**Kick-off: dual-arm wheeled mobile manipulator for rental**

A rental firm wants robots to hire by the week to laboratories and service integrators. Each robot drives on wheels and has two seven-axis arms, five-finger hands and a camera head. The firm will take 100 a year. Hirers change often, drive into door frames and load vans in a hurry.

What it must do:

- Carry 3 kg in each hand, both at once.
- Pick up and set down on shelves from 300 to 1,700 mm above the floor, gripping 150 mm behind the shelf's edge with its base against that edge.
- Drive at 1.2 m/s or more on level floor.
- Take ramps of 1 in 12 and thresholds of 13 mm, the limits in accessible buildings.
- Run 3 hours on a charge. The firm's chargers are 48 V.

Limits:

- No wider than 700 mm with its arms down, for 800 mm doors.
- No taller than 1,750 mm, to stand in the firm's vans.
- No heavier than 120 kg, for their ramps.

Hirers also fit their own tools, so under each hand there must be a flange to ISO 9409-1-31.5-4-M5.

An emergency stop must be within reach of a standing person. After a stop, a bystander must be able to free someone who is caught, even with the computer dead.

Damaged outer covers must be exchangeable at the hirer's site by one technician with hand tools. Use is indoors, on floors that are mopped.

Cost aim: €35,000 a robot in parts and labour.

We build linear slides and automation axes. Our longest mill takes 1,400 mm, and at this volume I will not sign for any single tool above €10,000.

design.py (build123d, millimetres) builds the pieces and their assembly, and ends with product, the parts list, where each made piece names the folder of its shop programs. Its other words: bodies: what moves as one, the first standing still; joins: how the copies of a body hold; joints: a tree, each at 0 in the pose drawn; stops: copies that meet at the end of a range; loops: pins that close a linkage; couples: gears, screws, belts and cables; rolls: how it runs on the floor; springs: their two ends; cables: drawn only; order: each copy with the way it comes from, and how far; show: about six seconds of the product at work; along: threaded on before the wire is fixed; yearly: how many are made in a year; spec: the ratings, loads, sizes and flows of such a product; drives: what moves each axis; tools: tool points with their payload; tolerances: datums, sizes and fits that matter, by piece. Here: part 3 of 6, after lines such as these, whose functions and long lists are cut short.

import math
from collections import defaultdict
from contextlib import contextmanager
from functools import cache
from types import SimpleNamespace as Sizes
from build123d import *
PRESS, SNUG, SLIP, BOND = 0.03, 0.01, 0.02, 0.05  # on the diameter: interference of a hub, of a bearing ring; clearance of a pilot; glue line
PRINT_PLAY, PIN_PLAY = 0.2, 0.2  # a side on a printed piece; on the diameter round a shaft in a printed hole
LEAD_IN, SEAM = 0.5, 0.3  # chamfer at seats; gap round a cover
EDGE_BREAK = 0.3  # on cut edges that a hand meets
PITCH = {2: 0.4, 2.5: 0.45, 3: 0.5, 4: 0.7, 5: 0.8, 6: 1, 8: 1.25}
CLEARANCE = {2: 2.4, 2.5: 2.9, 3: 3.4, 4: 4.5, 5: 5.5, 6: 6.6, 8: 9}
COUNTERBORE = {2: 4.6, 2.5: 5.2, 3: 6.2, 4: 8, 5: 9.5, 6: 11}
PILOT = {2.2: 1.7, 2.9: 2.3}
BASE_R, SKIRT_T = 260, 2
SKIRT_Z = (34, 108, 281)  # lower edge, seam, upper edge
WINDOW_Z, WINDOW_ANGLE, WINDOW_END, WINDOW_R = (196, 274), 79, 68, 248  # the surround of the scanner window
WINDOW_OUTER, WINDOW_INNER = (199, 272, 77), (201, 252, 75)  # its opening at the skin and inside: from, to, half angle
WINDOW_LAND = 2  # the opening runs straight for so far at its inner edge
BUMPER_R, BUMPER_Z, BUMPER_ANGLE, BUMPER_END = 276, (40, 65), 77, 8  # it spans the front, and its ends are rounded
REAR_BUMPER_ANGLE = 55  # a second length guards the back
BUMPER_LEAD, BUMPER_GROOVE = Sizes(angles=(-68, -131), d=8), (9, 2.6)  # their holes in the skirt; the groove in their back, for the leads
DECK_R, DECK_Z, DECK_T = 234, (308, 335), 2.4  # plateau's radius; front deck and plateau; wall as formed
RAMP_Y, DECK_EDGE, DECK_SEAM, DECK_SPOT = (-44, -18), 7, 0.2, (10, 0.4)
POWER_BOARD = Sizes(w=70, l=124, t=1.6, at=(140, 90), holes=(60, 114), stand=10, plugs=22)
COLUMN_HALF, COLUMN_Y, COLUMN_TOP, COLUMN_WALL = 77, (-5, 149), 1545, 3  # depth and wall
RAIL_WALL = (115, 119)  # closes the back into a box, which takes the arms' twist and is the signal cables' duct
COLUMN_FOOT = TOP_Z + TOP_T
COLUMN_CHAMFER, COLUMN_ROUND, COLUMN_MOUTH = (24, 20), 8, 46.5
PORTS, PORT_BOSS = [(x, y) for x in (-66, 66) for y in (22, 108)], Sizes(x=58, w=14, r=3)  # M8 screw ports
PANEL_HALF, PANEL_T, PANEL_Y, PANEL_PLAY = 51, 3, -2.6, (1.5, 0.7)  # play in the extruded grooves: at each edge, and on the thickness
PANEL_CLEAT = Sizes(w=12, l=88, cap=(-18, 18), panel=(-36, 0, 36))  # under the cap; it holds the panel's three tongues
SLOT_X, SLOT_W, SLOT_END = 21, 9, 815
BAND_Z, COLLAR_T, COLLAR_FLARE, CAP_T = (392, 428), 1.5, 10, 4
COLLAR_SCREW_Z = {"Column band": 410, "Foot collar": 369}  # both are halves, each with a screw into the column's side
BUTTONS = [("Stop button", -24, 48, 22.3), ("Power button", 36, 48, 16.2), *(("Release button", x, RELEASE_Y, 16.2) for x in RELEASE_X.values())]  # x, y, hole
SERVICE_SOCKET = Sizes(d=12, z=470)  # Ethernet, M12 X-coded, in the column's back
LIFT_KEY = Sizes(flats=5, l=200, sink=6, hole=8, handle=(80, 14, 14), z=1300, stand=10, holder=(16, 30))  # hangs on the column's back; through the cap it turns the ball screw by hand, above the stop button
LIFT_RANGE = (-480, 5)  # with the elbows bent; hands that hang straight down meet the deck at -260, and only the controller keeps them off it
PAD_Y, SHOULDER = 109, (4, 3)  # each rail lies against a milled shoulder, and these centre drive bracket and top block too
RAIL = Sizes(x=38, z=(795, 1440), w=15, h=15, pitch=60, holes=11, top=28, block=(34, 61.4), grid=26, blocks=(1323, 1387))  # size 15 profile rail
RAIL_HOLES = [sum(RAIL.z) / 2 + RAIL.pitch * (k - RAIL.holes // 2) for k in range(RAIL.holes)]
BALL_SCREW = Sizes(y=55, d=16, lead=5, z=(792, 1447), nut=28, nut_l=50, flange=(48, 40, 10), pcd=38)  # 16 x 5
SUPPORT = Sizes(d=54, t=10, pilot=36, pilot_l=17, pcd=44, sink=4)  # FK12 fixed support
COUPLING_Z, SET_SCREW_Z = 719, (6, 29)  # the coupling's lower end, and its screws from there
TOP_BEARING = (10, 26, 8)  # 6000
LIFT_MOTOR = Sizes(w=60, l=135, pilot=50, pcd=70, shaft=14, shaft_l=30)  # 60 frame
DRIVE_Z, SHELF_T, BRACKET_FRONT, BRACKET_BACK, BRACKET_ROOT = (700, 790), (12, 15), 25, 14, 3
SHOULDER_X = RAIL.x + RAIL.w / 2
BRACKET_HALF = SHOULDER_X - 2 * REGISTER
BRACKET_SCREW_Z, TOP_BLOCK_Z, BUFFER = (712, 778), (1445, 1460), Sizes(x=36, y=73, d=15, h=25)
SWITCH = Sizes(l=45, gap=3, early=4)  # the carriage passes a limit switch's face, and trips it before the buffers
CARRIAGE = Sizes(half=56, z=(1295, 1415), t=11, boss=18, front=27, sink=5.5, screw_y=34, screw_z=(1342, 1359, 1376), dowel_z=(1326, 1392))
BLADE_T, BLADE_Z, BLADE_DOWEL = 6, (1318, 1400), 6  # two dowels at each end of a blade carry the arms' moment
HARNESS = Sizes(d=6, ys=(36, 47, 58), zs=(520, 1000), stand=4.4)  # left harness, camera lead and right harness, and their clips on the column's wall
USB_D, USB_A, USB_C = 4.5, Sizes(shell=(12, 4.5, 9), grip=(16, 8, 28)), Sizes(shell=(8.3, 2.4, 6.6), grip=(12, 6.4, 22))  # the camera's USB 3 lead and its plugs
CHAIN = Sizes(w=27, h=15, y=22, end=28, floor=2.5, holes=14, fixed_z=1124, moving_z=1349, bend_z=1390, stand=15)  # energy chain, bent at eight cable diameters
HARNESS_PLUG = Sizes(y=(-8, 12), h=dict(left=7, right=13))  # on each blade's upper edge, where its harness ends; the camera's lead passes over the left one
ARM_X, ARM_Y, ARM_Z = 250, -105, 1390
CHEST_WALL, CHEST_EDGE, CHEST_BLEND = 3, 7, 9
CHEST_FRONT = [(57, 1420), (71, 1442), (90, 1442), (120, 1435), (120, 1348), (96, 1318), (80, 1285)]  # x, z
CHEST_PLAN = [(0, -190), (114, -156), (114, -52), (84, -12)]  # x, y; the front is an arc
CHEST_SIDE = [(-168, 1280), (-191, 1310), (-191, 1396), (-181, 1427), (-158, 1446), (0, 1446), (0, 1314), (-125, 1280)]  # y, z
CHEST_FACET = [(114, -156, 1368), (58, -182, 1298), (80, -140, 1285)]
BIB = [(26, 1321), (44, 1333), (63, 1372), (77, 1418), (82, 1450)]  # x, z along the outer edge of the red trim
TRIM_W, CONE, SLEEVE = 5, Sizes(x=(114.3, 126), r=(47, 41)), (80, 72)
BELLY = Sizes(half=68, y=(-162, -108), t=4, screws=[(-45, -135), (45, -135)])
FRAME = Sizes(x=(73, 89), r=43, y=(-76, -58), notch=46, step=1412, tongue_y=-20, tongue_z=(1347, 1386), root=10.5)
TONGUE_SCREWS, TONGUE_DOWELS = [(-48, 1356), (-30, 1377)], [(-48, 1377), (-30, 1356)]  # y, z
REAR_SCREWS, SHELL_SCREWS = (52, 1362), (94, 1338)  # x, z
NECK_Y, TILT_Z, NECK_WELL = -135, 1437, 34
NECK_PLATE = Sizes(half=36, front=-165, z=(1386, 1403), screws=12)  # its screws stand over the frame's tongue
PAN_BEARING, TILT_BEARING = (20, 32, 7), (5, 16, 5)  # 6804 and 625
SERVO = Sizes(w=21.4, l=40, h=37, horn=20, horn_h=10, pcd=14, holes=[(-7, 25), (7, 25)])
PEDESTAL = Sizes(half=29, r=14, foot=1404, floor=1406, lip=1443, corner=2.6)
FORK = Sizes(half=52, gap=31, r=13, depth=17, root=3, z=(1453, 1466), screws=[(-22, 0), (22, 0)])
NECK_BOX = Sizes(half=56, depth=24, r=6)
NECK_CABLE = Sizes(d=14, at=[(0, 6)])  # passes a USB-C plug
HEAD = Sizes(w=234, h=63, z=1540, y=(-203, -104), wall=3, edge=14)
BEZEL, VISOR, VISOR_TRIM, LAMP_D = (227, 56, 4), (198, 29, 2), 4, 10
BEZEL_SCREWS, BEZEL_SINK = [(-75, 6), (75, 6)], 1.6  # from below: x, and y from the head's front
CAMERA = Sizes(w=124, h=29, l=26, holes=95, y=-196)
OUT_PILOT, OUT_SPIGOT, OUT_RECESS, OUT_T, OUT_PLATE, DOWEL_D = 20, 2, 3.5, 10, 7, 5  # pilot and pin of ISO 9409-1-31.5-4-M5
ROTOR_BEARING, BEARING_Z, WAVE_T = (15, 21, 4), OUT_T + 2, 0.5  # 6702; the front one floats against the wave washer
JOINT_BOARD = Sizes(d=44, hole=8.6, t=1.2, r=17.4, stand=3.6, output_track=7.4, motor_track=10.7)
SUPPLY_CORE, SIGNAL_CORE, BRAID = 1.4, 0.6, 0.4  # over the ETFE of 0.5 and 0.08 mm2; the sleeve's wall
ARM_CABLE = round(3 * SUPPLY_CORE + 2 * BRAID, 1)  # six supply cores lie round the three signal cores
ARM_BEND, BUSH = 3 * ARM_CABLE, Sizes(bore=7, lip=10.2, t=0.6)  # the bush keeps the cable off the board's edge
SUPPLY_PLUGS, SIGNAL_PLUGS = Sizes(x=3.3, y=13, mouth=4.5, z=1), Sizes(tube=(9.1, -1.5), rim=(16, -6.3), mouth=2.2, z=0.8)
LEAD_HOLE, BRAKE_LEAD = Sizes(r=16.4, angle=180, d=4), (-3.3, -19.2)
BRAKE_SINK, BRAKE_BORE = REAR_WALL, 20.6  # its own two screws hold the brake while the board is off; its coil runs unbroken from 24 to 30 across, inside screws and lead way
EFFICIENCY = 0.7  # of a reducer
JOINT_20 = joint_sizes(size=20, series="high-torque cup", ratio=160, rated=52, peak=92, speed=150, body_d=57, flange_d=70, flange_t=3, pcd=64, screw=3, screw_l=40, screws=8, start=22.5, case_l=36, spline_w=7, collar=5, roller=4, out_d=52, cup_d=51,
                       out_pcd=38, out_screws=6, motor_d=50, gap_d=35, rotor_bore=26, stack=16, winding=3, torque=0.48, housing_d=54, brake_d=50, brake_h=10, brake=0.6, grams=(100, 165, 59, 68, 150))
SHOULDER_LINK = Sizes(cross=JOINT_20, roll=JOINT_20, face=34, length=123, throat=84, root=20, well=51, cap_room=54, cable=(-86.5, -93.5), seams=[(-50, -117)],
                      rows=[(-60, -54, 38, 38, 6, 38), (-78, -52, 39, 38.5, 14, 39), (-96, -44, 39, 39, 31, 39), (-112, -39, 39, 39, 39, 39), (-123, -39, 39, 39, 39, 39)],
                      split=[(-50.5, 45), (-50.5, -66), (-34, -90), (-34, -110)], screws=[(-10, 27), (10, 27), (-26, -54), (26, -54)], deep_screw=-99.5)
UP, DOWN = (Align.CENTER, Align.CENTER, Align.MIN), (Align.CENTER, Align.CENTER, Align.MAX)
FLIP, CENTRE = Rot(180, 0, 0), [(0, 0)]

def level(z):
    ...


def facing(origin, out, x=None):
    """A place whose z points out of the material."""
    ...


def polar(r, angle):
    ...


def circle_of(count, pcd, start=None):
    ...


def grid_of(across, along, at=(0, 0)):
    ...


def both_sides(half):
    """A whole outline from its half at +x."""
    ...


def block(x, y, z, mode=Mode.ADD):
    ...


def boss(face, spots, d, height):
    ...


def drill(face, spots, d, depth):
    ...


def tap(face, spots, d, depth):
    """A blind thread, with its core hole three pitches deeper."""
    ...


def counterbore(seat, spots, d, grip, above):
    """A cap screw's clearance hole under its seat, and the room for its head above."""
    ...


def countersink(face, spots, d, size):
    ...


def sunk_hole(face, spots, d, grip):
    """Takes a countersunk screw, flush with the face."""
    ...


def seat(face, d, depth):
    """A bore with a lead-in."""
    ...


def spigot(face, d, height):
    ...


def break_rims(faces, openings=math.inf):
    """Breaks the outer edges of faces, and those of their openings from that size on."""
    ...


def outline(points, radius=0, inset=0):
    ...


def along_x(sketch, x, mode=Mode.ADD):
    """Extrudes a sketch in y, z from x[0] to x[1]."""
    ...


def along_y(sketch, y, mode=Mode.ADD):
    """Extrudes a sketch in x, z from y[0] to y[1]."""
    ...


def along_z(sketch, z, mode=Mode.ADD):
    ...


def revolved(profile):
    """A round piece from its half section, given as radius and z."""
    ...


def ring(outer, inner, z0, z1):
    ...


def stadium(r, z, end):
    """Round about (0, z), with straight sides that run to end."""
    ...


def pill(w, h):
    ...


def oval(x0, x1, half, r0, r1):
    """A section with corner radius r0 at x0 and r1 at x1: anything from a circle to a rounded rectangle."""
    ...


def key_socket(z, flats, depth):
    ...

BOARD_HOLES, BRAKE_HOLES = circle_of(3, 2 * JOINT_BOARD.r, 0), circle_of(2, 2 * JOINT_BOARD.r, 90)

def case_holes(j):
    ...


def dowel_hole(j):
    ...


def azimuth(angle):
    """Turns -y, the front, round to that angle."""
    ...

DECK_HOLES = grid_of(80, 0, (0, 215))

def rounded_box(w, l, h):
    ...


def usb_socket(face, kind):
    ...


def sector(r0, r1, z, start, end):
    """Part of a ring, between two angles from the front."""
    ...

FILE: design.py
def make_left_window_surround():
    """Half of the frame round the scanner's window: a sloping brow, a sill, and a rounded end."""
    (low, high, wide), (sill, brow, narrow), land = WINDOW_OUTER, WINDOW_INNER, WINDOW_R + WINDOW_LAND
    inner, outer = (r * math.sin(math.radians(angle - WINDOW_END)) for r, angle in ((WINDOW_R, narrow), (BASE_R, wide)))
    opening = [(WINDOW_R - 6, sill, brow, inner, 12), (land, sill, brow, inner, 12), (BASE_R, low, high, outer, 16)]  # radius, from, to, the end's reach and corner radius
    with BuildPart() as part:
        add(sector(WINDOW_R, BASE_R, WINDOW_Z, WINDOW_END, WINDOW_ANGLE - 0.02))
        loft([azimuth(WINDOW_END) * facing((0, -r, (z0 + z1) / 2), (0, -1, 0)) * oval(-8, reach, (z1 - z0) / 2, 1, corner) for r, z0, z1, reach, corner in opening], ruled=True, mode=Mode.SUBTRACT)
        with BuildSketch(Plane.XZ.rotated((0, 0, -90))):
            Polygon((WINDOW_R, WINDOW_Z[0]), (BASE_R, WINDOW_Z[0]), (BASE_R, low), (land, sill), (WINDOW_R, sill), align=None)
            Polygon((WINDOW_R, brow), (land, brow), (BASE_R, high), (BASE_R, WINDOW_Z[1]), (WINDOW_R, WINDOW_Z[1]), align=None)
        revolve(axis=Axis.Z, revolution_arc=WINDOW_END)
    return part.part


def make_right_window_surround():
    with BuildPart() as part:
        add(make_left_window_surround())
        mirror(about=Plane.YZ, mode=Mode.REPLACE)
    return part.part


def bumper(half_angle):
    """A length of contact edge, with its middle at the front."""
    (z0, z1), r, start = BUMPER_Z, BASE_R + 0.05, Plane.XZ.rotated((0, 0, -90 - half_angle))
    with BuildPart() as part:
        with BuildSketch(start):
            with BuildLine():
                ThreePointArc((r, z0), (BUMPER_R, (z0 + z1) / 2), (r, z1))
                Line((r, z1), (r, z0))
            make_face()
        revolve(axis=Axis.Z, revolution_arc=2 * half_angle)
        fillet([e for e in part.edges().filter_by(GeomType.CIRCLE) if e.radius < BASE_R], BUMPER_END)
        add(sector(BASE_R, r + BUMPER_GROOVE[1], ((z0 + z1 - BUMPER_GROOVE[0]) / 2, (z0 + z1 + BUMPER_GROOVE[0]) / 2), 2 - half_angle, half_angle - 2), mode=Mode.SUBTRACT)
    return part.part


def make_bumper():
    return bumper(BUMPER_ANGLE)


def make_rear_bumper():
    return bumper(REAR_BUMPER_ANGLE)


def deck_form(wall=0.0, below=0):
    """The deck's outer shape, or with a wall its inside: a cone, cut to a plateau, a ramp and a lower front."""
    z0, (front, top) = SKIRT_Z[2], DECK_Z
    lean, slope = (BASE_R - DECK_R) / (top - z0), (top - front) / (RAMP_Y[1] - RAMP_Y[0])
    r, shift = BASE_R - wall * math.hypot(1, lean), wall * (math.hypot(1, slope) - 1) / slope
    with BuildPart() as part:
        with Locations((0, 0, z0 - below)):
            Cone(r + lean * below, r - lean * (top - wall - z0), top - wall - z0 + below, align=UP, rotation=(0, 0, 90))
        along_x(outline([(-300, front - wall), (RAMP_Y[0] + shift, front - wall), (RAMP_Y[1] + shift, top - wall), (RAMP_Y[1] + shift, 400), (-300, 400)]), (-300, 300), Mode.SUBTRACT)
        fillet([e for e in part.edges() if e.bounding_box().min.Z > z0 + 5], DECK_EDGE - wall)
    return part.part


def make_deck():
    with BuildPart() as part:
        add(deck_form(below=-DECK_SEAM))
        add(deck_form(DECK_T, 1), mode=Mode.SUBTRACT)
        along_z(column_outline(-1), (DECK_Z[0], DECK_Z[1]), Mode.SUBTRACT)
        drill(level(DECK_Z[1]), DECK_HOLES, 5, 5)
        drill(level(DECK_Z[1]), DECK_HOLES, *DECK_SPOT)
    return part.part


DECK_STANDOFF = Sizes(d=12, l=DECK_Z[1] - DECK_T - COLUMN_FOOT)


def make_deck_standoff():
    with BuildPart() as part:
        Cylinder(DECK_STANDOFF.d / 2, DECK_STANDOFF.l, align=UP)
        tap(level(DECK_STANDOFF.l), CENTRE, 4, 9)
        tap(FLIP, CENTRE, 4, 9)
    return part.part


def standoff(length):
    with BuildPart() as part:
        with BuildSketch():
            RegularPolygon(2.75, 6, major_radius=False)
        extrude(amount=length)
        boss(FLIP, CENTRE, 3, 6)
        drill(level(length), CENTRE, 3, 7)
    return part.part


def make_power_board():
    with BuildPart() as part:
        Box(POWER_BOARD.w, POWER_BOARD.l, POWER_BOARD.t, align=UP)
        drill(level(POWER_BOARD.t), grid_of(*POWER_BOARD.holes), 3.2, POWER_BOARD.t)
    return part.part


# ================================================================ column and lift
def column_outline(inset=0):
    (front, back), (across, along), x = COLUMN_Y, COLUMN_CHAMFER, COLUMN_HALF
    return outline(both_sides([(x - across, front), (x, front + along), (x, back - along), (x - across, back)]), COLUMN_ROUND - inset, inset)


def column_section(stock=0):
    """The extrusion: a closed box at the back; in front of it two rail pads, four screw ports, and a mouth with grooves for the panel."""
    pad, edge, floor, crest = RAIL.x - RAIL.w / 2, SHOULDER_X - stock, PAD_Y - stock, PAD_Y - SHOULDER[1]
    seat_of_rail = [(pad, RAIL_WALL[1]), (pad, floor), (edge, floor), (edge, crest), (SHOULDER_X + SHOULDER[0], crest), (SHOULDER_X + SHOULDER[0], RAIL_WALL[1])]
    lip = [(COLUMN_MOUTH, -9), (COLUMN_MOUTH, 3), (64, 3), (64, -9)]
    with BuildSketch() as room:
        add(column_outline(COLUMN_WALL))
        add(outline(both_sides([(COLUMN_HALF, y) for y in RAIL_WALL])), mode=Mode.SUBTRACT)
        for side in (1, -1):
            for rib in (seat_of_rail, lip):
                add(outline([(side * x, y) for x, y in rib]), mode=Mode.SUBTRACT)
        with Locations(*[(math.copysign(COLUMN_HALF, x), y) for x, y in PORTS]):
            RectangleRounded(2 * (COLUMN_HALF - PORT_BOSS.x), PORT_BOSS.w, PORT_BOSS.r, mode=Mode.SUBTRACT)
        with Locations(*grid_of(2 * COLUMN_HALF, 0, (0, RAIL_WALL[0]))):
            Rectangle(2 * (COLUMN_HALF - PORT_BOSS.x), 2 * PORT_BOSS.r, mode=Mode.SUBTRACT)
    with BuildSketch() as section:
        add(column_outline())
        add(room.sketch, mode=Mode.SUBTRACT)
        Rectangle(2 * COLUMN_MOUTH, 20, mode=Mode.SUBTRACT)
        with Locations((0, PANEL_Y + PANEL_T / 2)):
            Rectangle(2 * (PANEL_HALF + PANEL_PLAY[0]), PANEL_T + PANEL_PLAY[1], mode=Mode.SUBTRACT)
        with Locations(*PORTS):
            Circle((8 - PITCH[8]) / 2, mode=Mode.SUBTRACT)
    return section.sketch


BACK, REAR = (facing((0, y, 0), (0, 1, 0), (-1, 0, 0)) for y in (RAIL_WALL[1], COLUMN_Y[1]))  # the rear faces of rail wall and column; places on them are given as x, z
RAIL_SCREWS = [(side * RAIL.x, z) for side in (1, -1) for z in RAIL_HOLES]
DRIVE_SCREWS = [(side * RAIL.x, z) for side in (1, -1) for z in BRACKET_SCREW_Z]
TOP_BLOCK_SCREWS = grid_of(2 * RAIL.x, 0, (0, sum(TOP_BLOCK_Z) / 2))
SWITCH_Z = (CARRIAGE.z[0] + LIFT_RANGE[0] + SWITCH.early, CARRIAGE.z[1] + LIFT_RANGE[1] - SWITCH.early)
BUFFER_HOLES = grid_of(2 * BUFFER.x, 0, (0, BUFFER.y))
CHAIN_HOLES = grid_of(CHAIN.holes, 0)
HALF_TURNS = [Pos(), Pos(0, sum(COLUMN_Y), 0) * Rot(0, 0, 180)]  # the column's outline is the same both ways round
SLEEVE_FACE = facing((COLUMN_HALF + COLLAR_T + SEAM, sum(COLUMN_Y) / 2, 0), (1, 0, 0))  # the side of band and collar; places on it are given as y from the middle, z
CHAIN_WALL = facing((-COLUMN_HALF, CHAIN.y, CHAIN.fixed_z), (-1, 0, 0), (0, 0, 1))
PANEL_FACE = facing((0, PANEL_Y, COLUMN_TOP - PANEL_CLEAT.w / 2), (0, -1, 0))
PANEL_SCREWS, CAP_CLEAT_SCREWS = [(x, 0) for x in PANEL_CLEAT.panel], [(x, PANEL_Y + PANEL_T + PANEL_CLEAT.w / 2) for x in PANEL_CLEAT.cap]


def make_column():
    skin = column_outline().wire()
    with BuildPart() as part:
        along_z(column_section(), (COLUMN_FOOT, COLUMN_TOP))
        chamfer([edge for end in part.faces().filter_by(Plane.XY) for edge in end.edges() if skin.distance_to(((edge @ 0.5).X, (edge @ 0.5).Y)) < 0.01], EDGE_BREAK)
        drill(level(COLUMN_TOP), PORTS, 8, 22)
        drill(level(COLUMN_FOOT) * FLIP * Rot(0, 0, 180), PORTS, 8, 22)
        drill(BACK, RAIL_SCREWS, 4, RAIL_WALL[1] - PAD_Y)
        drill(BACK, DRIVE_SCREWS + TOP_BLOCK_SCREWS, CLEARANCE[6], RAIL_WALL[1] - PAD_Y)
        drill(REAR, DRIVE_SCREWS + TOP_BLOCK_SCREWS, COUNTERBORE[6], COLUMN_WALL)
        countersink(REAR, DRIVE_SCREWS + TOP_BLOCK_SCREWS, COUNTERBORE[6], EDGE_BREAK)
        drill(BACK, [(0, z) for z in SWITCH_Z], 8, RAIL_WALL[1] - RAIL_WALL[0])
        drill(REAR, [(0, SERVICE_SOCKET.z)], SERVICE_SOCKET.d, COLUMN_WALL)
        sunk_hole(CHAIN_WALL, CHAIN_HOLES, 3, COLUMN_HALF - PORT_BOSS.x)
        for turn in HALF_TURNS:
            drill(turn * SLEEVE_FACE * level(-COLLAR_T - SEAM), [(0, z) for z in COLLAR_SCREW_Z.values()], 3, COLUMN_WALL)
    return part.part


def make_front_panel():
    """With the cap off and the chest at the top it slides up by 500, which bares the lift's motor and coupling."""
    with BuildPart() as part:
        with BuildSketch(Plane.XZ.offset(-PANEL_Y)):
            Polygon(*both_sides([(PANEL_HALF, COLUMN_FOOT + 1), (PANEL_HALF, COLUMN_TOP - 0.5)]), align=None)
            with Locations(*grid_of(2 * SLOT_X, 0, (0, SLOT_END))):
                RectangleRounded(SLOT_W, COLUMN_TOP, 1.5, align=(Align.CENTER, Align.MIN), mode=Mode.SUBTRACT)
        extrude(amount=-PANEL_T)
        break_rims(part.faces().filter_by(Plane.XZ))
        drill(PANEL_FACE, PANEL_SCREWS, CLEARANCE[3], PANEL_T)
    return part.part


def make_panel_cleat():
    c, front = PANEL_CLEAT, PANEL_Y + PANEL_T
    with BuildPart() as part:
        block((-c.l / 2, c.l / 2), (front, front + c.w), (COLUMN_TOP - c.w, COLUMN_TOP))
        drill(level(COLUMN_TOP), CAP_CLEAT_SCREWS, 4, c.w)
        drill(PANEL_FACE, PANEL_SCREWS, 3, PANEL_T + c.w)
    return part.part


def make_column_cap():
    with BuildPart() as part:
        along_z(column_outline(), (0, CAP_T))
        drill(level(CAP_T), PORTS, CLEARANCE[8], CAP_T)
        drill(level(CAP_T), CAP_CLEAT_SCREWS, CLEARANCE[4], CAP_T)
        for name, x, y, d in BUTTONS:
            drill(level(CAP_T), [(x, y)], d, CAP_T)
        drill(level(CAP_T), [(0, BALL_SCREW.y)], LIFT_KEY.hole, CAP_T)
    return part.part


def sleeve_half(name):
    """Keeps a sleeve's half at +x, and drills it for its screw."""
    block((-150, SEAM / 2), (-50, 200), (DECK_Z[1], BAND_Z[1] + 1), Mode.SUBTRACT)
    drill(SLEEVE_FACE, [(0, COLLAR_SCREW_Z[name])], CLEARANCE[3], COLLAR_T + SEAM)


def make_foot_collar():
    """Sleeves the column's foot, and flares out over the deck."""
    z, flare = DECK_Z[1] + DECK_SEAM, COLLAR_FLARE
    with BuildPart() as part:
        loft([level(z + 1 + flare * (1 - math.cos(a))) * column_outline(-COLLAR_T - SEAM - flare * 0.7 * (1 - math.sin(a))) for a in map(math.radians, (20, 35, 50, 70, 90))])
        along_z(column_outline(-COLLAR_T - SEAM - flare * 0.7 * (1 - math.sin(math.radians(20)))), (z, z + 1 + flare * (1 - math.cos(math.radians(20)))))
        along_z(column_outline(-COLLAR_T - SEAM), (z + 1 + flare, BAND_Z[0]))
        along_z(column_outline(-PRINT_PLAY), (z, BAND_Z[0]), Mode.SUBTRACT)
        sleeve_half("Foot collar")
    return part.part


def make_column_band():
    with BuildPart() as part:
        along_z(column_outline(-COLLAR_T - SEAM), BAND_Z)
        along_z(column_outline(-PRINT_PLAY), BAND_Z, Mode.SUBTRACT)
        sleeve_half("Column band")
    return part.part


def make_stop_button():
    """Emergency stop for a 22.3 hole; z = 0 on the panel."""
    return revolved([(0, -47), (11, -47), (11, 0), (14.75, 0), (14.75, 11), (9, 11), (9, 20), (20, 20), (20, 31), (15, 37), (0, 39)])


def make_push_button():
    return revolved([(0, -26), (8, -26), (8, 0), (9.5, 0), (9, 2), (6.5, 2), (6.5, 3), (0, 3)])


def make_stop_button_nut():
    return ring(29, 22, 0, 6)


def make_lift_key():
    """z = 0 under its handle."""
    with BuildPart() as part:
        rounded_box(*LIFT_KEY.handle)
        with BuildSketch():
            RegularPolygon(LIFT_KEY.flats / 2, 6, major_radius=False)
        extrude(amount=-LIFT_KEY.l)
    return part.part


def make_key_holder():
    """Stuck to the column's back; its rubber grips the key, whose handle rests on z = 0."""
    w, h = LIFT_KEY.holder
    with BuildPart() as part:
        block((-w / 2, w / 2), (-LIFT_KEY.stand, LIFT_KEY.handle[1] / 2), (-h, 0))
        key_socket(0, LIFT_KEY.flats, h)
    return part.part


def make_service_socket():
    r = SERVICE_SOCKET.d / 2
    return revolved([(0, -8), (r, -8), (r, 0), (9, 0), (9, 4), (7.5, 4), (7.5, 14), (5.5, 14), (5.5, 6), (0, 6)])


def make_lift_rail():
    """Stands on y = 0 and reaches toward -y."""
    w, h = RAIL.w / 2, RAIL.h
    with BuildPart() as part:
        along_z(outline(both_sides([(w, 0), (w, -5), (w - 2, -7), (w - 2, -10), (w, -12), (w, -h)])), RAIL.z)
        chamfer(part.faces().sort_by(Axis.Z)[-1].edges(), LEAD_IN)
        drill(facing((0, -h, 0), (0, -1, 0)), [(0, z) for z in RAIL_HOLES], CLEARANCE[4], h)
        drill(facing((0, -h, 0), (0, -1, 0)), [(0, z) for z in RAIL_HOLES], 7.5, 5.3)
    return part.part


def make_lift_block():
    w, h, (width, length) = RAIL.w / 2 + 0.03, RAIL.h + 0.05, RAIL.block
    with BuildPart() as part:
        block((-width / 2, width / 2), (-4.3, -RAIL.top), (-length / 2, length / 2))
        along_z(outline(both_sides([(w, 0), (w, -5), (w - 2, -7), (w - 2, -10), (w, -12), (w, -h)])), (-length, length), Mode.SUBTRACT)
        drill(facing((0, -RAIL.top, 0), (0, -1, 0)), grid_of(RAIL.grid, RAIL.grid), 4, 5)
    return part.part


def make_ball_screw():
    (z0, z1), r, journal = BALL_SCREW.z, BALL_SCREW.d / 2, (TOP_BEARING[0] + SNUG) / 2
    with BuildPart() as part:
        add(revolved([(0, z0 - 51), (4, z0 - 51), (5, z0 - 50), (5, z0 - 37), (6, z0 - 36), (6, z0), (r, z0), (r, z1), (journal, z1), (journal, z1 + 11 - LEAD_IN), (journal - LEAD_IN, z1 + 11), (0, z1 + 11)]))
        block((-5, 5), (-4.5, -6), (z0 - 51, z0 - 38), Mode.SUBTRACT)
        key_socket(z1 + 11, LIFT_KEY.flats + 0.1, LIFT_KEY.sink)
    return part.part


def make_ball_nut():
    """z = 0 on the face of its flange that carries the load."""
    d, flats, t = BALL_SCREW.flange
    with BuildPart() as part:
        Cylinder(d / 2, t, align=DOWN)
        Box(d, flats, 2 * t, mode=Mode.INTERSECT)
        boss(Pos(), CENTRE, BALL_SCREW.nut - SLIP, BALL_SCREW.nut_l - t)
        drill(Pos(), circle_of(4, BALL_SCREW.pcd) + grid_of(BALL_SCREW.pcd, 0), CLEARANCE[5], t)
        drill(level(BALL_SCREW.nut_l), CENTRE, BALL_SCREW.d + 0.1, 2 * BALL_SCREW.nut_l)
    return part.part


def make_screw_support():
    """z = 0 on the flange's face."""
    t, pilot, end = SUPPORT.t, (SUPPORT.pilot - SLIP) / 2, SUPPORT.pilot_l
    with BuildPart() as part:
        add(revolved([(9.55, -t), (SUPPORT.d / 2, -t), (SUPPORT.d / 2, 0), (pilot, 0), (pilot, end), (9.55, end), (9.55, 12), (11.05, 12), (11.05, -5), (9.55, -5)]))
        counterbore(level(SUPPORT.sink - t) * FLIP, circle_of(4, SUPPORT.pcd), 4, t - SUPPORT.sink, SUPPORT.sink)
    return part.part


def make_screw_support_sleeve():
    """The support's inner rings, spacer and lock nut."""
    return revolved([(6, -19), (9.5, -19), (9.5, -4.95), (11, -4.95), (11, 11.95), (9.5, 11.95), (9.5, SUPPORT.pilot_l), (6, SUPPORT.pilot_l)])


def make_coupling():
    with BuildPart() as part:
        add(revolved([(7, 0), (15, 0), (15, 11), (13, 12), (13, 23), (15, 24), (15, 35), (5, 35), (5, 19), (7, 19)]))
        drill(facing((0, -15, 0), (0, -1, 0)), [(0, z) for z in SET_SCREW_Z], 5, 15)
    return part.part


def make_lift_motor():
    m = LIFT_MOTOR
    with BuildPart() as part:
        along_z(outline(both_sides([(m.w / 2, -m.w / 2), (m.w / 2, m.w / 2)]), 4), (-m.l, 0))
        drill(level(-7), circle_of(4, m.pcd + 4), 15, m.l)
        boss(Pos(), CENTRE, m.pilot - SLIP, 3)
        drill(Pos(), circle_of(4, m.pcd), CLEARANCE[5], 7)
        drill(level(3), CENTRE, m.shaft + 0.1, 30)
    return part.part


def make_lift_motor_shaft():
    with BuildPart() as part:
        boss(level(-27), CENTRE, LIFT_MOTOR.shaft, LIFT_MOTOR.shaft_l + 27)
        block((-5, 5), (0.5 - LIFT_MOTOR.shaft / 2, -10), (10, LIFT_MOTOR.shaft_l), Mode.SUBTRACT)
    return part.part


def make_drive_bracket():
    """Two shelves on one back: the motor hangs under the lower, the screw's fixed support under the upper."""
    (z0, z1), (lower, upper), wall, axis = DRIVE_Z, SHELF_T, PAD_Y - BRACKET_BACK, [(0, BALL_SCREW.y)]
    with BuildSketch() as gap:
        add(outline([(-20, z0 + lower), (wall, z0 + lower), (wall, z1 - upper), (-20, z1 - upper)], BRACKET_ROOT))
    with BuildPart() as part:
        block((-BRACKET_HALF, BRACKET_HALF), (BRACKET_FRONT, PAD_Y), DRIVE_Z)
        along_x(gap.sketch, (-BRACKET_HALF, BRACKET_HALF), Mode.SUBTRACT)
        drill(level(z1), axis, SUPPORT.pilot, upper)
        drill(Pos(0, BALL_SCREW.y, z1), circle_of(4, SUPPORT.pcd), 4, upper)
        drill(level(z0 + lower), axis, LIFT_MOTOR.pilot, lower)
        drill(Pos(0, BALL_SCREW.y, z0 + lower), circle_of(4, LIFT_MOTOR.pcd), 5, lower)
        drill(level(z1), BUFFER_HOLES, 4, upper)
        tap(BACK * level(PAD_Y - RAIL_WALL[1]), DRIVE_SCREWS, 6, 10)
    return part.part


def make_top_bearing_block():
    """The bearing floats in its seat, as screw and column grow unlike with heat."""
    (z0, z1), face = TOP_BLOCK_Z, Pos(0, BALL_SCREW.y, TOP_BLOCK_Z[0]) * FLIP
    with BuildPart() as part:
        along_z(outline(both_sides([(20, BALL_SCREW.y - 17), (BRACKET_HALF, BALL_SCREW.y + 7), (BRACKET_HALF, PAD_Y)]), LEAD_IN), TOP_BLOCK_Z)
        seat(face, TOP_BEARING[1], 10.5)
        drill(face, CENTRE, 22, z1 - z0)
        drill(level(z1), BUFFER_HOLES, 4, z1 - z0)
        tap(BACK * level(PAD_Y - RAIL_WALL[1]), TOP_BLOCK_SCREWS, 6, 10)
    return part.part


def rubber_buffer(b):
    return revolved([(0, -10), (2, -10), (2, 0), (b.d / 2, 0), (b.d / 2, b.h - 3), (b.d / 2 - 2, b.h), (0, b.h)])


def make_limit_switch():
    """z = 0 on its sensing face."""
    with BuildPart() as part:
        Cylinder(4, SWITCH.l, align=DOWN)
    return part.part


def make_chain_bracket():
    """Screwed down on z = 0; the energy chain clips in along x."""
    c = CHAIN
    with BuildPart() as part:
        Box(c.end, c.w, c.h, align=UP)
        block((-c.end, c.end), (3.5 - c.w / 2, c.w / 2 - 3.5), (c.floor, c.h), Mode.SUBTRACT)
        drill(level(c.floor), CHAIN_HOLES, CLEARANCE[3], c.floor)
    return part.part


def make_harness_clip():
    """Stuck down on z = 0; the cable runs along x."""
    with BuildPart() as part:
        Box(25, 7, 1.2, align=UP)
        along_x(stadium(4, HARNESS.stand, 1), (-4, 4))
        drill(facing((4, 0, HARNESS.stand), (1, 0, 0)), CENTRE, HARNESS.d, 8)
        block((-4, 4), (-2.2, 2.2), (HARNESS.stand, 10), Mode.SUBTRACT)
    return part.part


def harness_connector(hand):
    """Plug and socket mated, as wide as the blade; the latch is left out"""
    with BuildPart() as part:
        block((-BLADE_T / 2, BLADE_T / 2), HARNESS_PLUG.y, (0, HARNESS_PLUG.h[hand]))
        chamfer(part.edges().filter_by(Axis.Y).group_by(Axis.Z)[-1], 0.5)
    return part.part


BLOCK_SCREWS = [p for side in (1, -1) for z in RAIL.blocks for p in grid_of(RAIL.grid, RAIL.grid, (side * RAIL.x, z))]
CARRIAGE_Y = (PAD_Y - RAIL.top - CARRIAGE.t, PAD_Y - RAIL.top)
CARRIAGE_SCREWS, CARRIAGE_DOWELS = ([(CARRIAGE.screw_y, z) for z in heights] for heights in (CARRIAGE.screw_z, CARRIAGE.dowel_z))


def make_lift_carriage():
    c, under = CARRIAGE, Pos(0, BALL_SCREW.y, CARRIAGE.z[0]) * FLIP
    with BuildPart() as part:
        block((-c.half, c.half), CARRIAGE_Y, c.z)
        block((-c.boss, c.boss), (c.front, CARRIAGE_Y[0]), c.z)
        seat(under, BALL_SCREW.nut, BALL_SCREW.nut_l - 8)
        drill(under, CENTRE, BALL_SCREW.d + 4, c.z[1] - c.z[0])
        tap(under, circle_of(4, BALL_SCREW.pcd), 5, 9)
        counterbore(facing((0, CARRIAGE_Y[0] + c.sink, 0), (0, -1, 0)), BLOCK_SCREWS, 4, c.t - c.sink, c.sink)
        drill(facing((c.boss, 0, 0), (1, 0, 0)), CARRIAGE_SCREWS, 6, 2 * c.boss)
        drill(facing((c.boss, 0, 0), (1, 0, 0)), CARRIAGE_DOWELS, BLADE_DOWEL, 2 * c.boss)
    return part.part


def make_lift_blade():
    (z0, z1), (low, high), nose = BLADE_Z, FRAME.tongue_z, FRAME.y[1] + 1
    with BuildPart() as part:
        along_x(outline([(CARRIAGE_Y[0] - 0.5, z0), (CARRIAGE_Y[0] - 0.5, z1), (-16, z1), (nose, high), (nose, low), (-16, z0)], 3), (0, BLADE_T))
        drill(facing((BLADE_T, 0, 0), (1, 0, 0)), CARRIAGE_SCREWS + TONGUE_SCREWS, CLEARANCE[6], BLADE_T)
        drill(facing((BLADE_T, 0, 0), (1, 0, 0)), CARRIAGE_DOWELS + TONGUE_DOWELS, BLADE_DOWEL, BLADE_T)
        drill(facing((BLADE_T, CHAIN.y, CHAIN.moving_z), (1, 0, 0), (0, 0, 1)), CHAIN_HOLES, 3, BLADE_T)
    return part.part


# ================================================================ chest
@cache
def creases(shape):
    """The edges at which two faces meet at an angle."""
    normals = defaultdict(list)
    for face in shape.faces():
        for edge in face.edges():
            normals[edge].append(face.normal_at(edge @ 0.5))
    return [edge for edge, pair in normals.items() if pair[0].get_angle(pair[-1]) > 1]


def chest_form(wall=0):
    """The chest's outer shape, or with a wall its inside: front, plan and side outlines, less two facets, blended into the chin."""
    (nose, corner, *rear) = CHEST_PLAN
    with BuildSketch() as plan:
        with BuildLine():
            ThreePointArc((-corner[0], corner[1]), nose, corner)
            Polyline(corner, *both_sides(rear), (-corner[0], corner[1]))
        make_face()
        if wall:
            offset(amount=-wall, kind=Kind.INTERSECTION)
        fillet(plan.vertices(), CHEST_EDGE - wall)
    with BuildPart() as part:
        along_z(plan.sketch, (1200, 1500))
        along_y(outline(both_sides(CHEST_FRONT), CHEST_EDGE - wall, wall), (-250, 50), Mode.INTERSECT)
        along_x(outline(CHEST_SIDE, 3 * CHEST_EDGE - wall, wall), (-200, 200), Mode.INTERSECT)
        for side in (1, -1):
            a, b, c = (Vector(side * x, y, z) for x, y, z in CHEST_FACET)
            split(bisect_by=Plane(a, z_dir=(b - a).cross(c - a) * side).offset(-wall), keep=Keep.BOTTOM)
        fillet([e for e in creases(part.part) if (e @ 0.5).Y < NECK_Y and (e @ 0.5).Z < CHEST_FACET[0][2]], CHEST_BLEND - wall)
    return part.part


@cache
def chest_shell():
    """The whole shell, before it is parted into front, rear, bib and trim."""
    with BuildPart() as part:
        add(chest_form())
        add(chest_form(CHEST_WALL), mode=Mode.SUBTRACT)
        drill(facing((150, ARM_Y, ARM_Z), (1, 0, 0)), CENTRE, SLEEVE[0] + 2 * SEAM, 45)
        drill(facing((-150, ARM_Y, ARM_Z), (-1, 0, 0)), CENTRE, SLEEVE[0] + 2 * SEAM, 45)
        along_z(stadium(NECK_WELL, NECK_Y, ARM_Y + 4), (1400, 1450), Mode.SUBTRACT)
    return part.part


def bib_outline(inset):
    with BuildSketch() as sketch:
        with BuildLine():
            side = Spline(*[(x - inset, z + (inset if k == 0 else inset / 2 if k == 1 else 0)) for k, (x, z) in enumerate(BIB)], tangents=[(1, 0), (0.1, 1)])
            mirror(side, about=Plane.YZ)
            for end in (side @ 0, side @ 1):
                Line(end, (-end.X, end.Y))
        make_face()
    return sketch.sketch


def make_chest_front_shell():
    x, z = SHELL_SCREWS
    with BuildPart() as part:
        add(chest_shell())
        with BuildPart():
            boss(facing((0, ARM_Y, z), (0, -1, 0)), grid_of(2 * x, 0), 10, 70)
            add(chest_form(CHEST_WALL / 2), mode=Mode.INTERSECT)
        block((-200, 200), (ARM_Y, 0), (1200, 1500), Mode.SUBTRACT)
        along_y(bib_outline(0), (-250, 0), Mode.SUBTRACT)
        drill(facing((0, ARM_Y, z), (0, 1, 0)), grid_of(2 * x, 0), PILOT[2.9], 10)
        boss(level(CHEST_FRONT[-1][1] + 1), BELLY.screws, 9, 7)
        drill(level(CHEST_FRONT[-1][1] + 8), BELLY.screws, PILOT[2.9], 8)
    return part.part


def make_chest_rear_shell():
    (x, z), (rear_x, rear_z), back = SHELL_SCREWS, REAR_SCREWS, CHEST_PLAN[-1][1]
    with BuildPart() as part:
        add(chest_shell())
        block((-200, 200), (-250, ARM_Y), (1200, 1500), Mode.SUBTRACT)
        with BuildPart():
            boss(facing((0, ARM_Y, z), (0, 1, 0)), grid_of(2 * x, 0), 11, 95)
            boss(facing((0, FRAME.y[1], rear_z), (0, 1, 0)), grid_of(2 * rear_x, 0), 13, 60)
            add(chest_form(CHEST_WALL / 2), mode=Mode.INTERSECT)
        counterbore(facing((0, ARM_Y + 3, z), (0, 1, 0)), grid_of(2 * x, 0), 3, 3, 100)
        counterbore(facing((0, FRAME.y[1] + 4, rear_z), (0, 1, 0)), grid_of(2 * rear_x, 0), 4, 4, 60)
        for side in (1, -1):
            block((side * (SLOT_X - SLOT_W / 2), side * (SLOT_X + SLOT_W / 2)), (back - 14, 0), (BLADE_Z[0] - 1.5, BLADE_Z[1] + 14), Mode.SUBTRACT)
    return part.part


def make_chest_trim():
    with BuildPart() as part:
        add(chest_shell())
        along_y(bib_outline(PRINT_PLAY), (-250, ARM_Y), Mode.INTERSECT)
        along_y(bib_outline(TRIM_W), (-250, 0), Mode.SUBTRACT)
    return part.part


def make_chest_bib():
    with BuildPart() as part:
        add(chest_shell())
        along_y(bib_outline(TRIM_W + PRINT_PLAY), (-250, ARM_Y), Mode.INTERSECT)
    return part.part


def make_belly_plate():
    z = CHEST_FRONT[-1][1]
    with BuildPart() as part:
        along_z(outline(both_sides([(BELLY.half - 22, BELLY.y[0]), (BELLY.half, BELLY.y[0] + 20), (BELLY.half, BELLY.y[1])]), 12), (z - BELLY.t, z))
        chamfer(part.faces().sort_by(Axis.Z)[0].edges(), 2)
        counterbore(level(z - 2) * FLIP * Rot(0, 0, 180), BELLY.screws, 3, 2, 2)
    return part.part


def shoulder_cone_profile():
    """Along z, outward from the chest's middle: a sleeve round the first joint's reducer, and the red cone."""
    start, (outer, inner), ((x0, x1), (r0, r1)) = ARM_X - SHOULDER_LINK.length - JOINT_20.seat, SLEEVE, (CONE.x, CONE.r)
    r = (outer - 2 * BOND) / 2
    return [(inner / 2, start), (r - 0.3, start), (r, start + 0.3), (r, x0), (r0, x0), (r0, x0 + 1), (r1, x1), (inner / 2, x1)]


def cone_screw(r):
    """The place of the cone's set screw, which bears on the reducer's rim."""
    return facing((-r, 0, ARM_X - SHOULDER_LINK.length - JOINT_20.case_l + JOINT_20.spline_w / 2), (-1, 0, 0))


def make_shoulder_cone():
    with BuildPart() as part:
        add(revolved(shoulder_cone_profile()))
        drill(cone_screw(SLEEVE[0] / 2), CENTRE, 3, 10)
    return part.part


def shoulder_joint(side):
    """The first joint's output face; its z points into the chest."""
    return facing((side * (ARM_X - SHOULDER_LINK.length), ARM_Y, ARM_Z), (-side, 0, 0), (0, 1, 0))


NECK_SCREWS = grid_of(2 * NECK_PLATE.screws, 0, (0, sum(FRAME.y) / 2))


def chest_frame_blank():
    """Two ears for the first joints, on a bar whose tongue reaches back between the lift's blades."""
    f, half = FRAME, CARRIAGE.boss
    with BuildSketch() as plan:
        Polygon(*both_sides([(f.x[0], f.y[0]), (f.x[0], ARM_Y - f.r), (f.x[1], ARM_Y - f.r), (f.x[1], f.y[1]), (half, f.y[1]), (half, f.tongue_y)]), align=None)
        fillet([v for v in plan.vertices() if abs(abs(v.X) - f.x[0]) + abs(v.Y - f.y[0]) < 0.01], f.root)
    with BuildPart() as part:
        along_z(plan.sketch, (ARM_Z - f.r, ARM_Z + f.r))
        with BuildPart(mode=Mode.INTERSECT):
            along_x(Pos(ARM_Y, ARM_Z) * Rot(0, 0, -90) * stadium(f.r, 0, 100), (-100, 100))
        block((-f.notch, f.notch), (-100, 0), (f.tongue_z[1], 1500), Mode.SUBTRACT)
        block((-f.x[0], f.x[0]), (-100, 0), (f.step, 1500), Mode.SUBTRACT)
    return part.part

def make_chest_frame():
    f, half = FRAME, CARRIAGE.boss
    with BuildPart() as part:
        add(chest_frame_blank())
        for side in (1, -1):
            joint = shoulder_joint(side)
            drill(joint * level(ARM_X - SHOULDER_LINK.length - f.x[1]) * FLIP, CENTRE, SLEEVE[0], JOINT_20.seat - (ARM_X - SHOULDER_LINK.length - f.x[1]))
            seat(joint * level(JOINT_20.seat) * FLIP, JOINT_20.housing_d, 28)
            tap(joint * level(JOINT_20.seat) * FLIP, case_holes(JOINT_20), 3, 7)
        drill(facing((half, 0, 0), (1, 0, 0)), TONGUE_SCREWS, 6, 2 * half)
        drill(facing((half, 0, 0), (1, 0, 0)), TONGUE_DOWELS, BLADE_DOWEL, 2 * half)
        tap(level(f.tongue_z[1]), NECK_SCREWS, 5, 10)
        drill(facing((0, f.y[1], REAR_SCREWS[1]), (0, 1, 0)), grid_of(2 * REAR_SCREWS[0], 0), 4, f.y[1] - f.y[0])
    return part.part


# ================================================================ neck and head; z as in the robot, x and y from the pan axis
def make_neck_plate():
    p, (_, d, w) = NECK_PLATE, PAN_BEARING
    top, rear = level(p.z[1]), FRAME.y[1] - NECK_Y
    with BuildPart() as part:
        along_z(outline(both_sides([(18, p.front - NECK_Y), (p.half, -12), (p.half, rear)]), 4), p.z)
        seat(top, d + SLIP, w)
        drill(top, CENTRE, d - 4, p.z[1] - p.z[0])
        counterbore(top * level(-6), [(x, y - NECK_Y) for x, y in NECK_SCREWS], 5, p.z[1] - p.z[0] - 6, 6)
        counterbore(top * level(-7), SERVO.holes, 2.5, p.z[1] - p.z[0] - 7, 7)
    return part.part


def make_neck_servo():
    """z = 0 on the case's face; the horn stands above it."""
    with BuildSketch() as plan:
        add(stadium(SERVO.w / 2, 0, SERVO.l - SERVO.w / 2))
    with BuildPart() as part:
        along_z(plan.sketch, (-SERVO.h, 0))
        chamfer([e for e in part.edges().filter_by(Axis.X) if e.center().Y > 20], 1)
        drill(Pos(), SERVO.holes, 2.5, 6)
        drill(Pos(), CENTRE, 12.1, 8)
    return part.part


def make_neck_servo_horn():
    with BuildPart() as part:
        add(revolved([(0, -8), (6, -8), (6, SERVO.horn_h - 5), (SERVO.horn / 2, SERVO.horn_h - 5), (SERVO.horn / 2, SERVO.horn_h), (0, SERVO.horn_h)]))
        drill(level(SERVO.horn_h), circle_of(4, SERVO.pcd, 0), 2.5, 5)
    return part.part


TILT_SERVO = facing((FORK.gap - SERVO.horn_h, 0, TILT_Z), (1, 0, 0), (0, -1, 0))
PAN_HORN_HOLES = grid_of(SERVO.pcd, 0)


def make_neck_pedestal():
    p, (bore, _, w), case, half = PEDESTAL, PAN_BEARING, FORK.gap - SERVO.horn_h, SERVO.w / 2 + 0.3
    far, back = facing((-p.half, 0, TILT_Z), (-1, 0, 0)), case - SERVO.h - 2
    with BuildPart() as part:
        along_x(stadium(p.r, TILT_Z, p.foot), (-p.half, p.half))
        boss(level(p.foot) * FLIP, CENTRE, bore + 3, p.foot - NECK_PLATE.z[1])
        spigot(level(NECK_PLATE.z[1]) * FLIP, bore - SLIP, w)
        along_y(outline([(back, p.floor), (case, p.floor), (case, 1470), (back, 1470)], p.corner), (-half, 20), Mode.SUBTRACT)
        block((back, case), (-20, 0), (p.lip, 1460), Mode.SUBTRACT)
        along_x(Pos(0, TILT_Z) * Rot(0, 0, -90) * stadium(SERVO.horn / 2 + 0.5, 0, 20), (case, p.half), Mode.SUBTRACT)
        counterbore(TILT_SERVO * level(4), SERVO.holes, 2.5, 4, p.half - case - 4)
        seat(far, TILT_BEARING[1] + SLIP, TILT_BEARING[2])
        drill(far, CENTRE, TILT_BEARING[1] - 4, p.half + case - SERVO.h)
        counterbore(level(p.floor - 2.5), PAN_HORN_HOLES, 2.5, 10, 2.5)
    return part.part


AXLE_SCREW = facing((-(FORK.half + FORK.gap) / 2, TILT_BEARING[0] / 2, TILT_Z), (0, 1, 0))  # where its tip meets the tilt axle


def make_neck_fork():
    f = FORK
    with BuildSketch() as side:
        with Locations((0, TILT_Z)):
            Circle(f.r)
        Polygon(*both_sides([(f.r, TILT_Z), (f.depth, f.z[0] - f.root), (f.depth, f.z[1])]), align=None)
    with BuildPart() as part:
        along_x(side.sketch, (-f.half, f.half))
        with BuildSketch() as gap:
            add(outline(both_sides([(f.gap, 1400), (f.gap, f.z[0])]), f.root))
        along_y(gap.sketch, (-30, 30), Mode.SUBTRACT)
        counterbore(facing((f.gap + 8, 0, TILT_Z), (1, 0, 0)), circle_of(4, SERVO.pcd, 0), 2.5, 8, f.half - f.gap - 8)
        drill(facing((-f.half, 0, TILT_Z), (-1, 0, 0)), CENTRE, TILT_BEARING[0], f.half - f.gap)
        drill(AXLE_SCREW * level(f.r), CENTRE, 4, f.r + TILT_BEARING[0] / 2)
        counterbore(level(f.z[1] - 3) * FLIP, f.screws, 3, 3, f.z[1] - f.z[0] - 3)
        drill(level(f.z[1]), NECK_CABLE.at, NECK_CABLE.d, f.z[1] - f.z[0])
    return part.part


def head_form(wall=0):
    h, n = HEAD, NECK_BOX
    front, rear = (y - NECK_Y for y in h.y)
    with BuildPart() as part:
        along_y(Pos(0, h.z) * pill(h.w - 2 * wall, h.h - 2 * wall), (front - bool(wall), rear - wall))
        fillet(part.faces().sort_by(Axis.Y)[-1].edges(), h.edge - wall)
        if not wall:
            fillet(part.faces().sort_by(Axis.Y)[0].edges(), 1.5)
        rows = [(h.z - h.h / 2 + 7, 3), (h.z - h.h / 2 - 1, 3), (h.z - h.h / 2 - 8, 0), (FORK.z[1] + 2.4 * wall, -2)]
        loft([level(z) * oval(wall - n.half - grow, n.half + grow - wall, n.depth + grow - 4 - wall, n.r - wall, n.r - wall) for z, grow in rows], ruled=True)
    return part.part


def make_head_shell():
    h = HEAD
    front, rear = (y - NECK_Y for y in h.y)
    camera = facing((0, CAMERA.y + CAMERA.l - NECK_Y, h.z), (0, 1, 0))
    with BuildPart() as part:
        add(head_form())
        add(head_form(h.wall), mode=Mode.SUBTRACT)
        reach = rear - camera.position.Y
        boss(camera, grid_of(CAMERA.holes, 0), 12, reach - 1)
        counterbore(camera * level(4), grid_of(CAMERA.holes, 0), 4, 4, reach)
        drill(level(FORK.z[1]) * FLIP, FORK.screws, PILOT[2.9], 8)
        drill(level(FORK.z[1] + 9), NECK_CABLE.at, NECK_CABLE.d, 9)
        for side in (1, -1):
            drill(facing((side * h.w / 2, front + 10, h.z), (side, 0, 0)), CENTRE, LAMP_D - 2 + PRINT_PLAY, 6)
        for x, y in BEZEL_SCREWS:
            counterbore(facing((x, front + y, h.z - h.h / 2 + BEZEL_SINK), (0, 0, -1)), CENTRE, 2, h.wall - BEZEL_SINK, BEZEL_SINK)
    return part.part


def make_head_bezel():
    """Stands on the head's front, along -y; its plug sits in the shell, and two lugs take screws from below."""
    (w, h, proud), plug, floor = BEZEL, 2 * (HEAD.wall + SEAM), HEAD.wall - HEAD.h / 2
    with BuildPart() as part:
        loft([Plane.XZ * pill(HEAD.w - plug, HEAD.h - plug), Plane.XZ.offset(proud) * pill(w - 6, h - 6)])
        along_y(pill(HEAD.w - plug, HEAD.h - plug), (0, 4))
        for x, y in BEZEL_SCREWS:
            block((x - 4, x + 4), (1, y + 4), (floor, floor + 9))
            drill(facing((x, y, floor), (0, 0, -1)), CENTRE, PILOT[2.2], 6.5)
        along_y(pill(VISOR[0] + 2 * VISOR_TRIM, VISOR[1] + 2 * VISOR_TRIM), (-proud, VISOR[2] - proud), Mode.SUBTRACT)
        along_y(pill(VISOR[0] - 4, VISOR[1] - 4), (-proud, 4), Mode.SUBTRACT)
    return part.part


def make_visor_trim():
    w, h, t = VISOR
    with BuildPart() as part:
        along_y(pill(w + 2 * VISOR_TRIM - 0.2, h + 2 * VISOR_TRIM - 0.2), (0, t))
        along_y(pill(w + 0.2, h + 0.2), (0, t), Mode.SUBTRACT)
    return part.part


def make_visor_window():
    with BuildPart() as part:
        along_y(pill(*VISOR[:2]), (0, VISOR[2]))
    return part.part


CAMERA_PORT = facing((0, CAMERA.l, 0), (0, 1, 0))


def make_depth_camera():
    with BuildPart() as part:
        along_y(pill(CAMERA.w, CAMERA.h), (0, CAMERA.l))
        drill(CAMERA_PORT, grid_of(CAMERA.holes, 0), 4, 6)
        usb_socket(CAMERA_PORT, USB_C)
        drill(facing((0, 0, 0), (0, -1, 0)), [(x, 0) for x in (-47.5, -12, 12, 47.5)], 10, 1)
    return part.part


def make_status_lamp():
    return revolved([(0, -10), (LAMP_D / 2 - 1, -10), (LAMP_D / 2 - 1, 0), (LAMP_D / 2, 0), (LAMP_D / 2, 1), (3, 2.5), (0, 3)])


# ================================================================ where each copy goes, what it moves with, and in which order it is fitted
PLACES, BODIES = defaultdict(list), defaultdict(list, base=[])
JOINS, JOINTS, STOPS, LOOPS, COUPLES, DRIVES, TOOLS, CABLES, WHEELS, SPRINGS = ([] for _ in range(10))
ORDER = [[]]
HERE = Pos()
X, Y, Z, NX, NY, NZ = (1, 0, 0), (0, 1, 0), (0, 0, 1), (-1, 0, 0), (0, -1, 0), (0, 0, -1)
SIDES = {"left": 1, "right": -1}  # the robot's own; it faces -y
LOCK, LOCKED = ", thread lock", ("Screw M", "Countersunk screw", "Set screw", "Button screw M5")  # these screws shake


def point(frame, *xyz):
    return [round(v, 4) for v in (frame * Pos(*xyz)).position]


def way(frame, xyz):
    return [round(b - a, 6) for a, b in zip(frame.position, (frame * Pos(Vector(xyz).normalized())).position)]


def put(piece, body, place):
    piece += LOCK if piece.startswith(LOCKED) else ""
    PLACES[piece].append(place)
    BODIES[body].append(f"{piece}-{len(PLACES[piece])}")
    return BODIES[body][-1]


def step(names, frame=HERE, comes_from=None, travel=0):
    """One step of the assembly; comes_from is a direction in frame, or a list of moves from the place outward."""
    if isinstance(comes_from, list):
        ORDER[-1].append({"put": names, "path": [[round(v * Vector(move).length, 4) for v in way(frame, move)] for move in comes_from]})
    else:
        ORDER[-1].append({"put": names, "from": way(frame, comes_from), "travel": travel} if comes_from else {"put": names})
    return names


def fit(piece, body, place, comes_from=None, travel=0, join=None):
    """Puts one copy; the direction is in its own frame. join: the copy that it is fast to, and how."""
    name = step([put(piece, body, place)], place, comes_from, travel)[0]
    if join:
        JOINS.append([name, *join])
    return name


def fasten(screw, body, face, spots, travel=40):
    return step([put(screw, body, face * Pos(*p)) for p in spots], face, Z, travel)


@contextmanager
def group(name, frame, comes_from, travel=0):
    """What is fitted inside this block is built aside, and then goes in as one."""
    ORDER.append([])
    yield
    steps = ORDER.pop()
    ORDER[-1].append({"group": name, "steps": steps})
    step(["@" + name], frame, comes_from, travel)


def hinge(name, on, moves, frame, axis=Z, span=None, **more):
    JOINTS.append({"name": name, "type": "hinge", "on": on, "moves": moves, "at": point(frame, 0, 0, 0), "axis": way(frame, axis), **({"range": list(span)} if span else {}), **more})


def bearing(name, outer_body, inner_body, place, comes_from, travel):
    return step([put(f"Bearing {name} outer ring", outer_body, place), put(f"Bearing {name} inner ring", inner_body, place)], place, comes_from, travel)


def cable(d, *stations, finish="black rubber"):
    """stations: a body, a frame, and points in that frame along the cable's way; a point in a clip has its direction after it."""
    spots = [(body, Vector(point(frame, *p[:3])), p[3:] and Vector(way(frame, p[3]))) for body, frame, *points in stations for p in points]
    runs = [b[1] - a[1] for a, b in zip(spots, spots[1:])]
    ways = [spot[2] or (a * a.length + b * b.length).normalized() for spot, a, b in zip(spots, runs[:1] + runs, runs + runs[-1:])]
    CABLES.append({"d": d, "finish": finish, "through": [[body, [round(v, 2) for v in at], [round(v, 3) for v in to]] for (body, at, _), to in zip(spots, ways)]})


def leads(*stations, red=0.5):
    """A small unit's two leads, side by side. red: the y of the red one."""
    for y, finish in ((red, "red plastic"), (-red, "black rubber")):
        cable(1, *((body, frame * Pos(0, y), *points) for body, frame, *points in stations), finish=finish)


# ---------------------------------------------------------------- one arm joint
def fit_joint(name, j, fixed, moving, frame, out, axis, span):
    """Builds a joint aside, puts it into its link and screws it down. frame: its output face as the link has it; out: as the next link has it."""
    n, spin, rear = j.size, name + " rotor", frame * level(j.wall_z[1])
    with group(name + " module", frame, NZ, 130):
        housing = fit(f"Motor housing {n}", fixed, frame)
        stator = fit(f"Motor stator {n}", fixed, frame, NZ, 40, (housing, "glue"))
        back = bearing("F6702", fixed, spin, frame * level(j.bearing_z), Z, 10)
        with group(spin, frame, NZ, 60):
            shaft = fit(f"Rotor shaft {n}", spin, frame)
            rotor = fit(f"Motor rotor {n}", spin, frame, Z, 45, (shaft, "glue"))
            cam = fit(f"Wave generator {n}", spin, frame, NZ, 30, (shaft, "press"))
            front = bearing(6702, moving, spin, frame * level(BEARING_Z), NZ, 10)
        fit("Spiral circlip 15", spin, rear, Z, 15, (shaft, "snap"))
        with group(name + " reducer", frame, NZ, 40):
            *_, flange = step([put(f"Output bearing {n}", fixed, frame), put(f"Output seal {n}", fixed, frame), put(f"Output flange {n}", moving, out)])
            # The reducer's maker presses the dowel in with the flange's bare back on an anvil, so the rollers take no force; only then does it bolt the cup on
            if not name.endswith("A7"):  # the tool flange keeps an open hole, and the hand brings the pin
                fit("Dowel 5x10", moving, out * Pos(*dowel_hole(j)[0], -5), NZ, 15, (flange, "press"))
            cup, _ = step([put(f"Flexspline {n}", moving, out), put(f"Circular spline {n}", fixed, frame)], frame, Z, 30)
            fit("Wave washer", moving, out * level(BEARING_Z - WAVE_T), Z, 30)
        step([put(f"Brake magnet {j.brake_d}", fixed, rear), put(f"Brake disc {j.brake_d}", spin, rear)], frame, Z, 20)
        fasten(f"Screw M2x{j.brake_h}", fixed, rear * level(j.brake_h - BRAKE_SINK), BRAKE_HOLES, 20)
        fit("Motor encoder ring", spin, frame * level(j.track_z), Z, 15, (shaft, "glue"))
        tube = fit(f"Cable tube {n}", moving, out, NZ, 85, (flange, "glue"))
        fit("Output encoder ring", moving, out * level(j.track_z), Z, 15, (tube, "glue"))
        fit("Joint driver board", fixed, frame * level(j.board_z), Z, 15)
        fit("Board bush", fixed, frame * level(j.board_z + JOINT_BOARD.t), Z, 10)
        fasten(f"Screw M2x{j.brake_h + 8}", fixed, frame * level(j.board_z + JOINT_BOARD.t), BOARD_HOLES, 25)
    fasten(f"Screw M{j.screw}x{j.screw_l}", fixed, frame * level(j.head_z) * FLIP, case_holes(j), 60)
    JOINS.extend([[back[0], housing, "glue"], [back[1], shaft, "press"], [front[1], shaft, "press"]])  # the flanged ring is set in retaining compound
    hinge(name, fixed, moving, frame, axis, span)
    hinge(spin, fixed, spin, frame, axis)
    COUPLES.append({"follows": spin, "drive": name, "ratio": -j.ratio, "between": [cam, cup], "unit": True})
    DRIVES.append({"joint": name, "by": [stator, rotor], "rated": min(j.rated, round(EFFICIENCY * j.ratio * j.torque, 1)), "peak": j.peak, "speed": j.speed, "brake": True})
    x, y = polar(LEAD_HOLE.r, LEAD_HOLE.angle)
    u, v = polar(LEAD_HOLE.r + 1.6, LEAD_HOLE.angle)
    cable(2, (fixed, frame, (x, y, j.stack_z[1] + j.winding), (x, y, j.wall_z[1] - 1.5), (u, v, j.wall_z[1] + j.brake_h - 2), (u, v, j.board_z)), finish="yellow plastic")
    cable(1, (fixed, frame, (*BRAKE_LEAD, j.wall_z[1] + j.brake_h), (*BRAKE_LEAD, j.board_z)), finish="blue plastic")


def board_top(j, frame):
    return frame * level(j.board_z + JOINT_BOARD.t)


def backward(*points):
    """The same way, from its other end."""
    return [(*at, tuple(-v for v in to)) for *at, to in reversed(points)]


def fan_out(body, top, rim, side):
    """The loose cores from two sleeves' ends, one in the bush and one at the board's rim, to their plugs. side: where the first one's supply plug stands."""
    p, s, r, near = SUPPLY_PLUGS, SIGNAL_PLUGS, 4 * SUPPLY_CORE, math.copysign(1, rim[0])
    mouth, bush, (x, y) = p.y - p.mouth, (0, 0, -JOINT_BOARD.t, Z), (s.rim[0] - s.mouth, s.rim[1])
    cable(SUPPLY_CORE, (body, top, bush, (p.x / 2, side * mouth / 2, 3.2, (p.x, side * mouth, 0)), (p.x, side * mouth, p.z + SUPPLY_CORE / 2, (1, 4 * side, -2))), finish="red plastic")
    cable(SUPPLY_CORE, (body, top, rim, (p.x + near * r, side * (r - mouth), 3, (-near, 0, 0)), (p.x, -side * mouth, p.z + SUPPLY_CORE / 2, (0, -4 * side, -1))), finish="red plastic")
    cable(SIGNAL_CORE, (body, top, bush, (3, s.tube[1] / 2, 1.6, (*s.tube, 0)), (s.tube[0] - s.mouth, s.tube[1], s.z, X)), finish="blue plastic")
    cable(SIGNAL_CORE, (body, top, rim, (x - 2 + 4 * (near - 1), -2, 4.5, (-near, 0, 0)), (x - 4.8, y / 2 - 1, 2.7, (1 - near, -1, -0.9)), (x, y, s.z, X)), finish="blue plastic")


def channel(link):
    """Points along a cheek's cable way, from the cross joint's tube down into the round body."""
    x, z, r = (link.split[0][0] - link.face - OUT_PLATE) / 2, link.cable[0] - ARM_CABLE / 2 - 0.5, ARM_BEND
    return [(x + r, 0, 0, NX), (x, 0, -r, NZ), (x, 0, z + r, NZ), (x + r, 0, z, X)]


# ---------------------------------------------------------------- hand
def across(at, y=0):
    """A pin's place, from its x and z."""
    return facing((at[0], y, at[1]), Y)
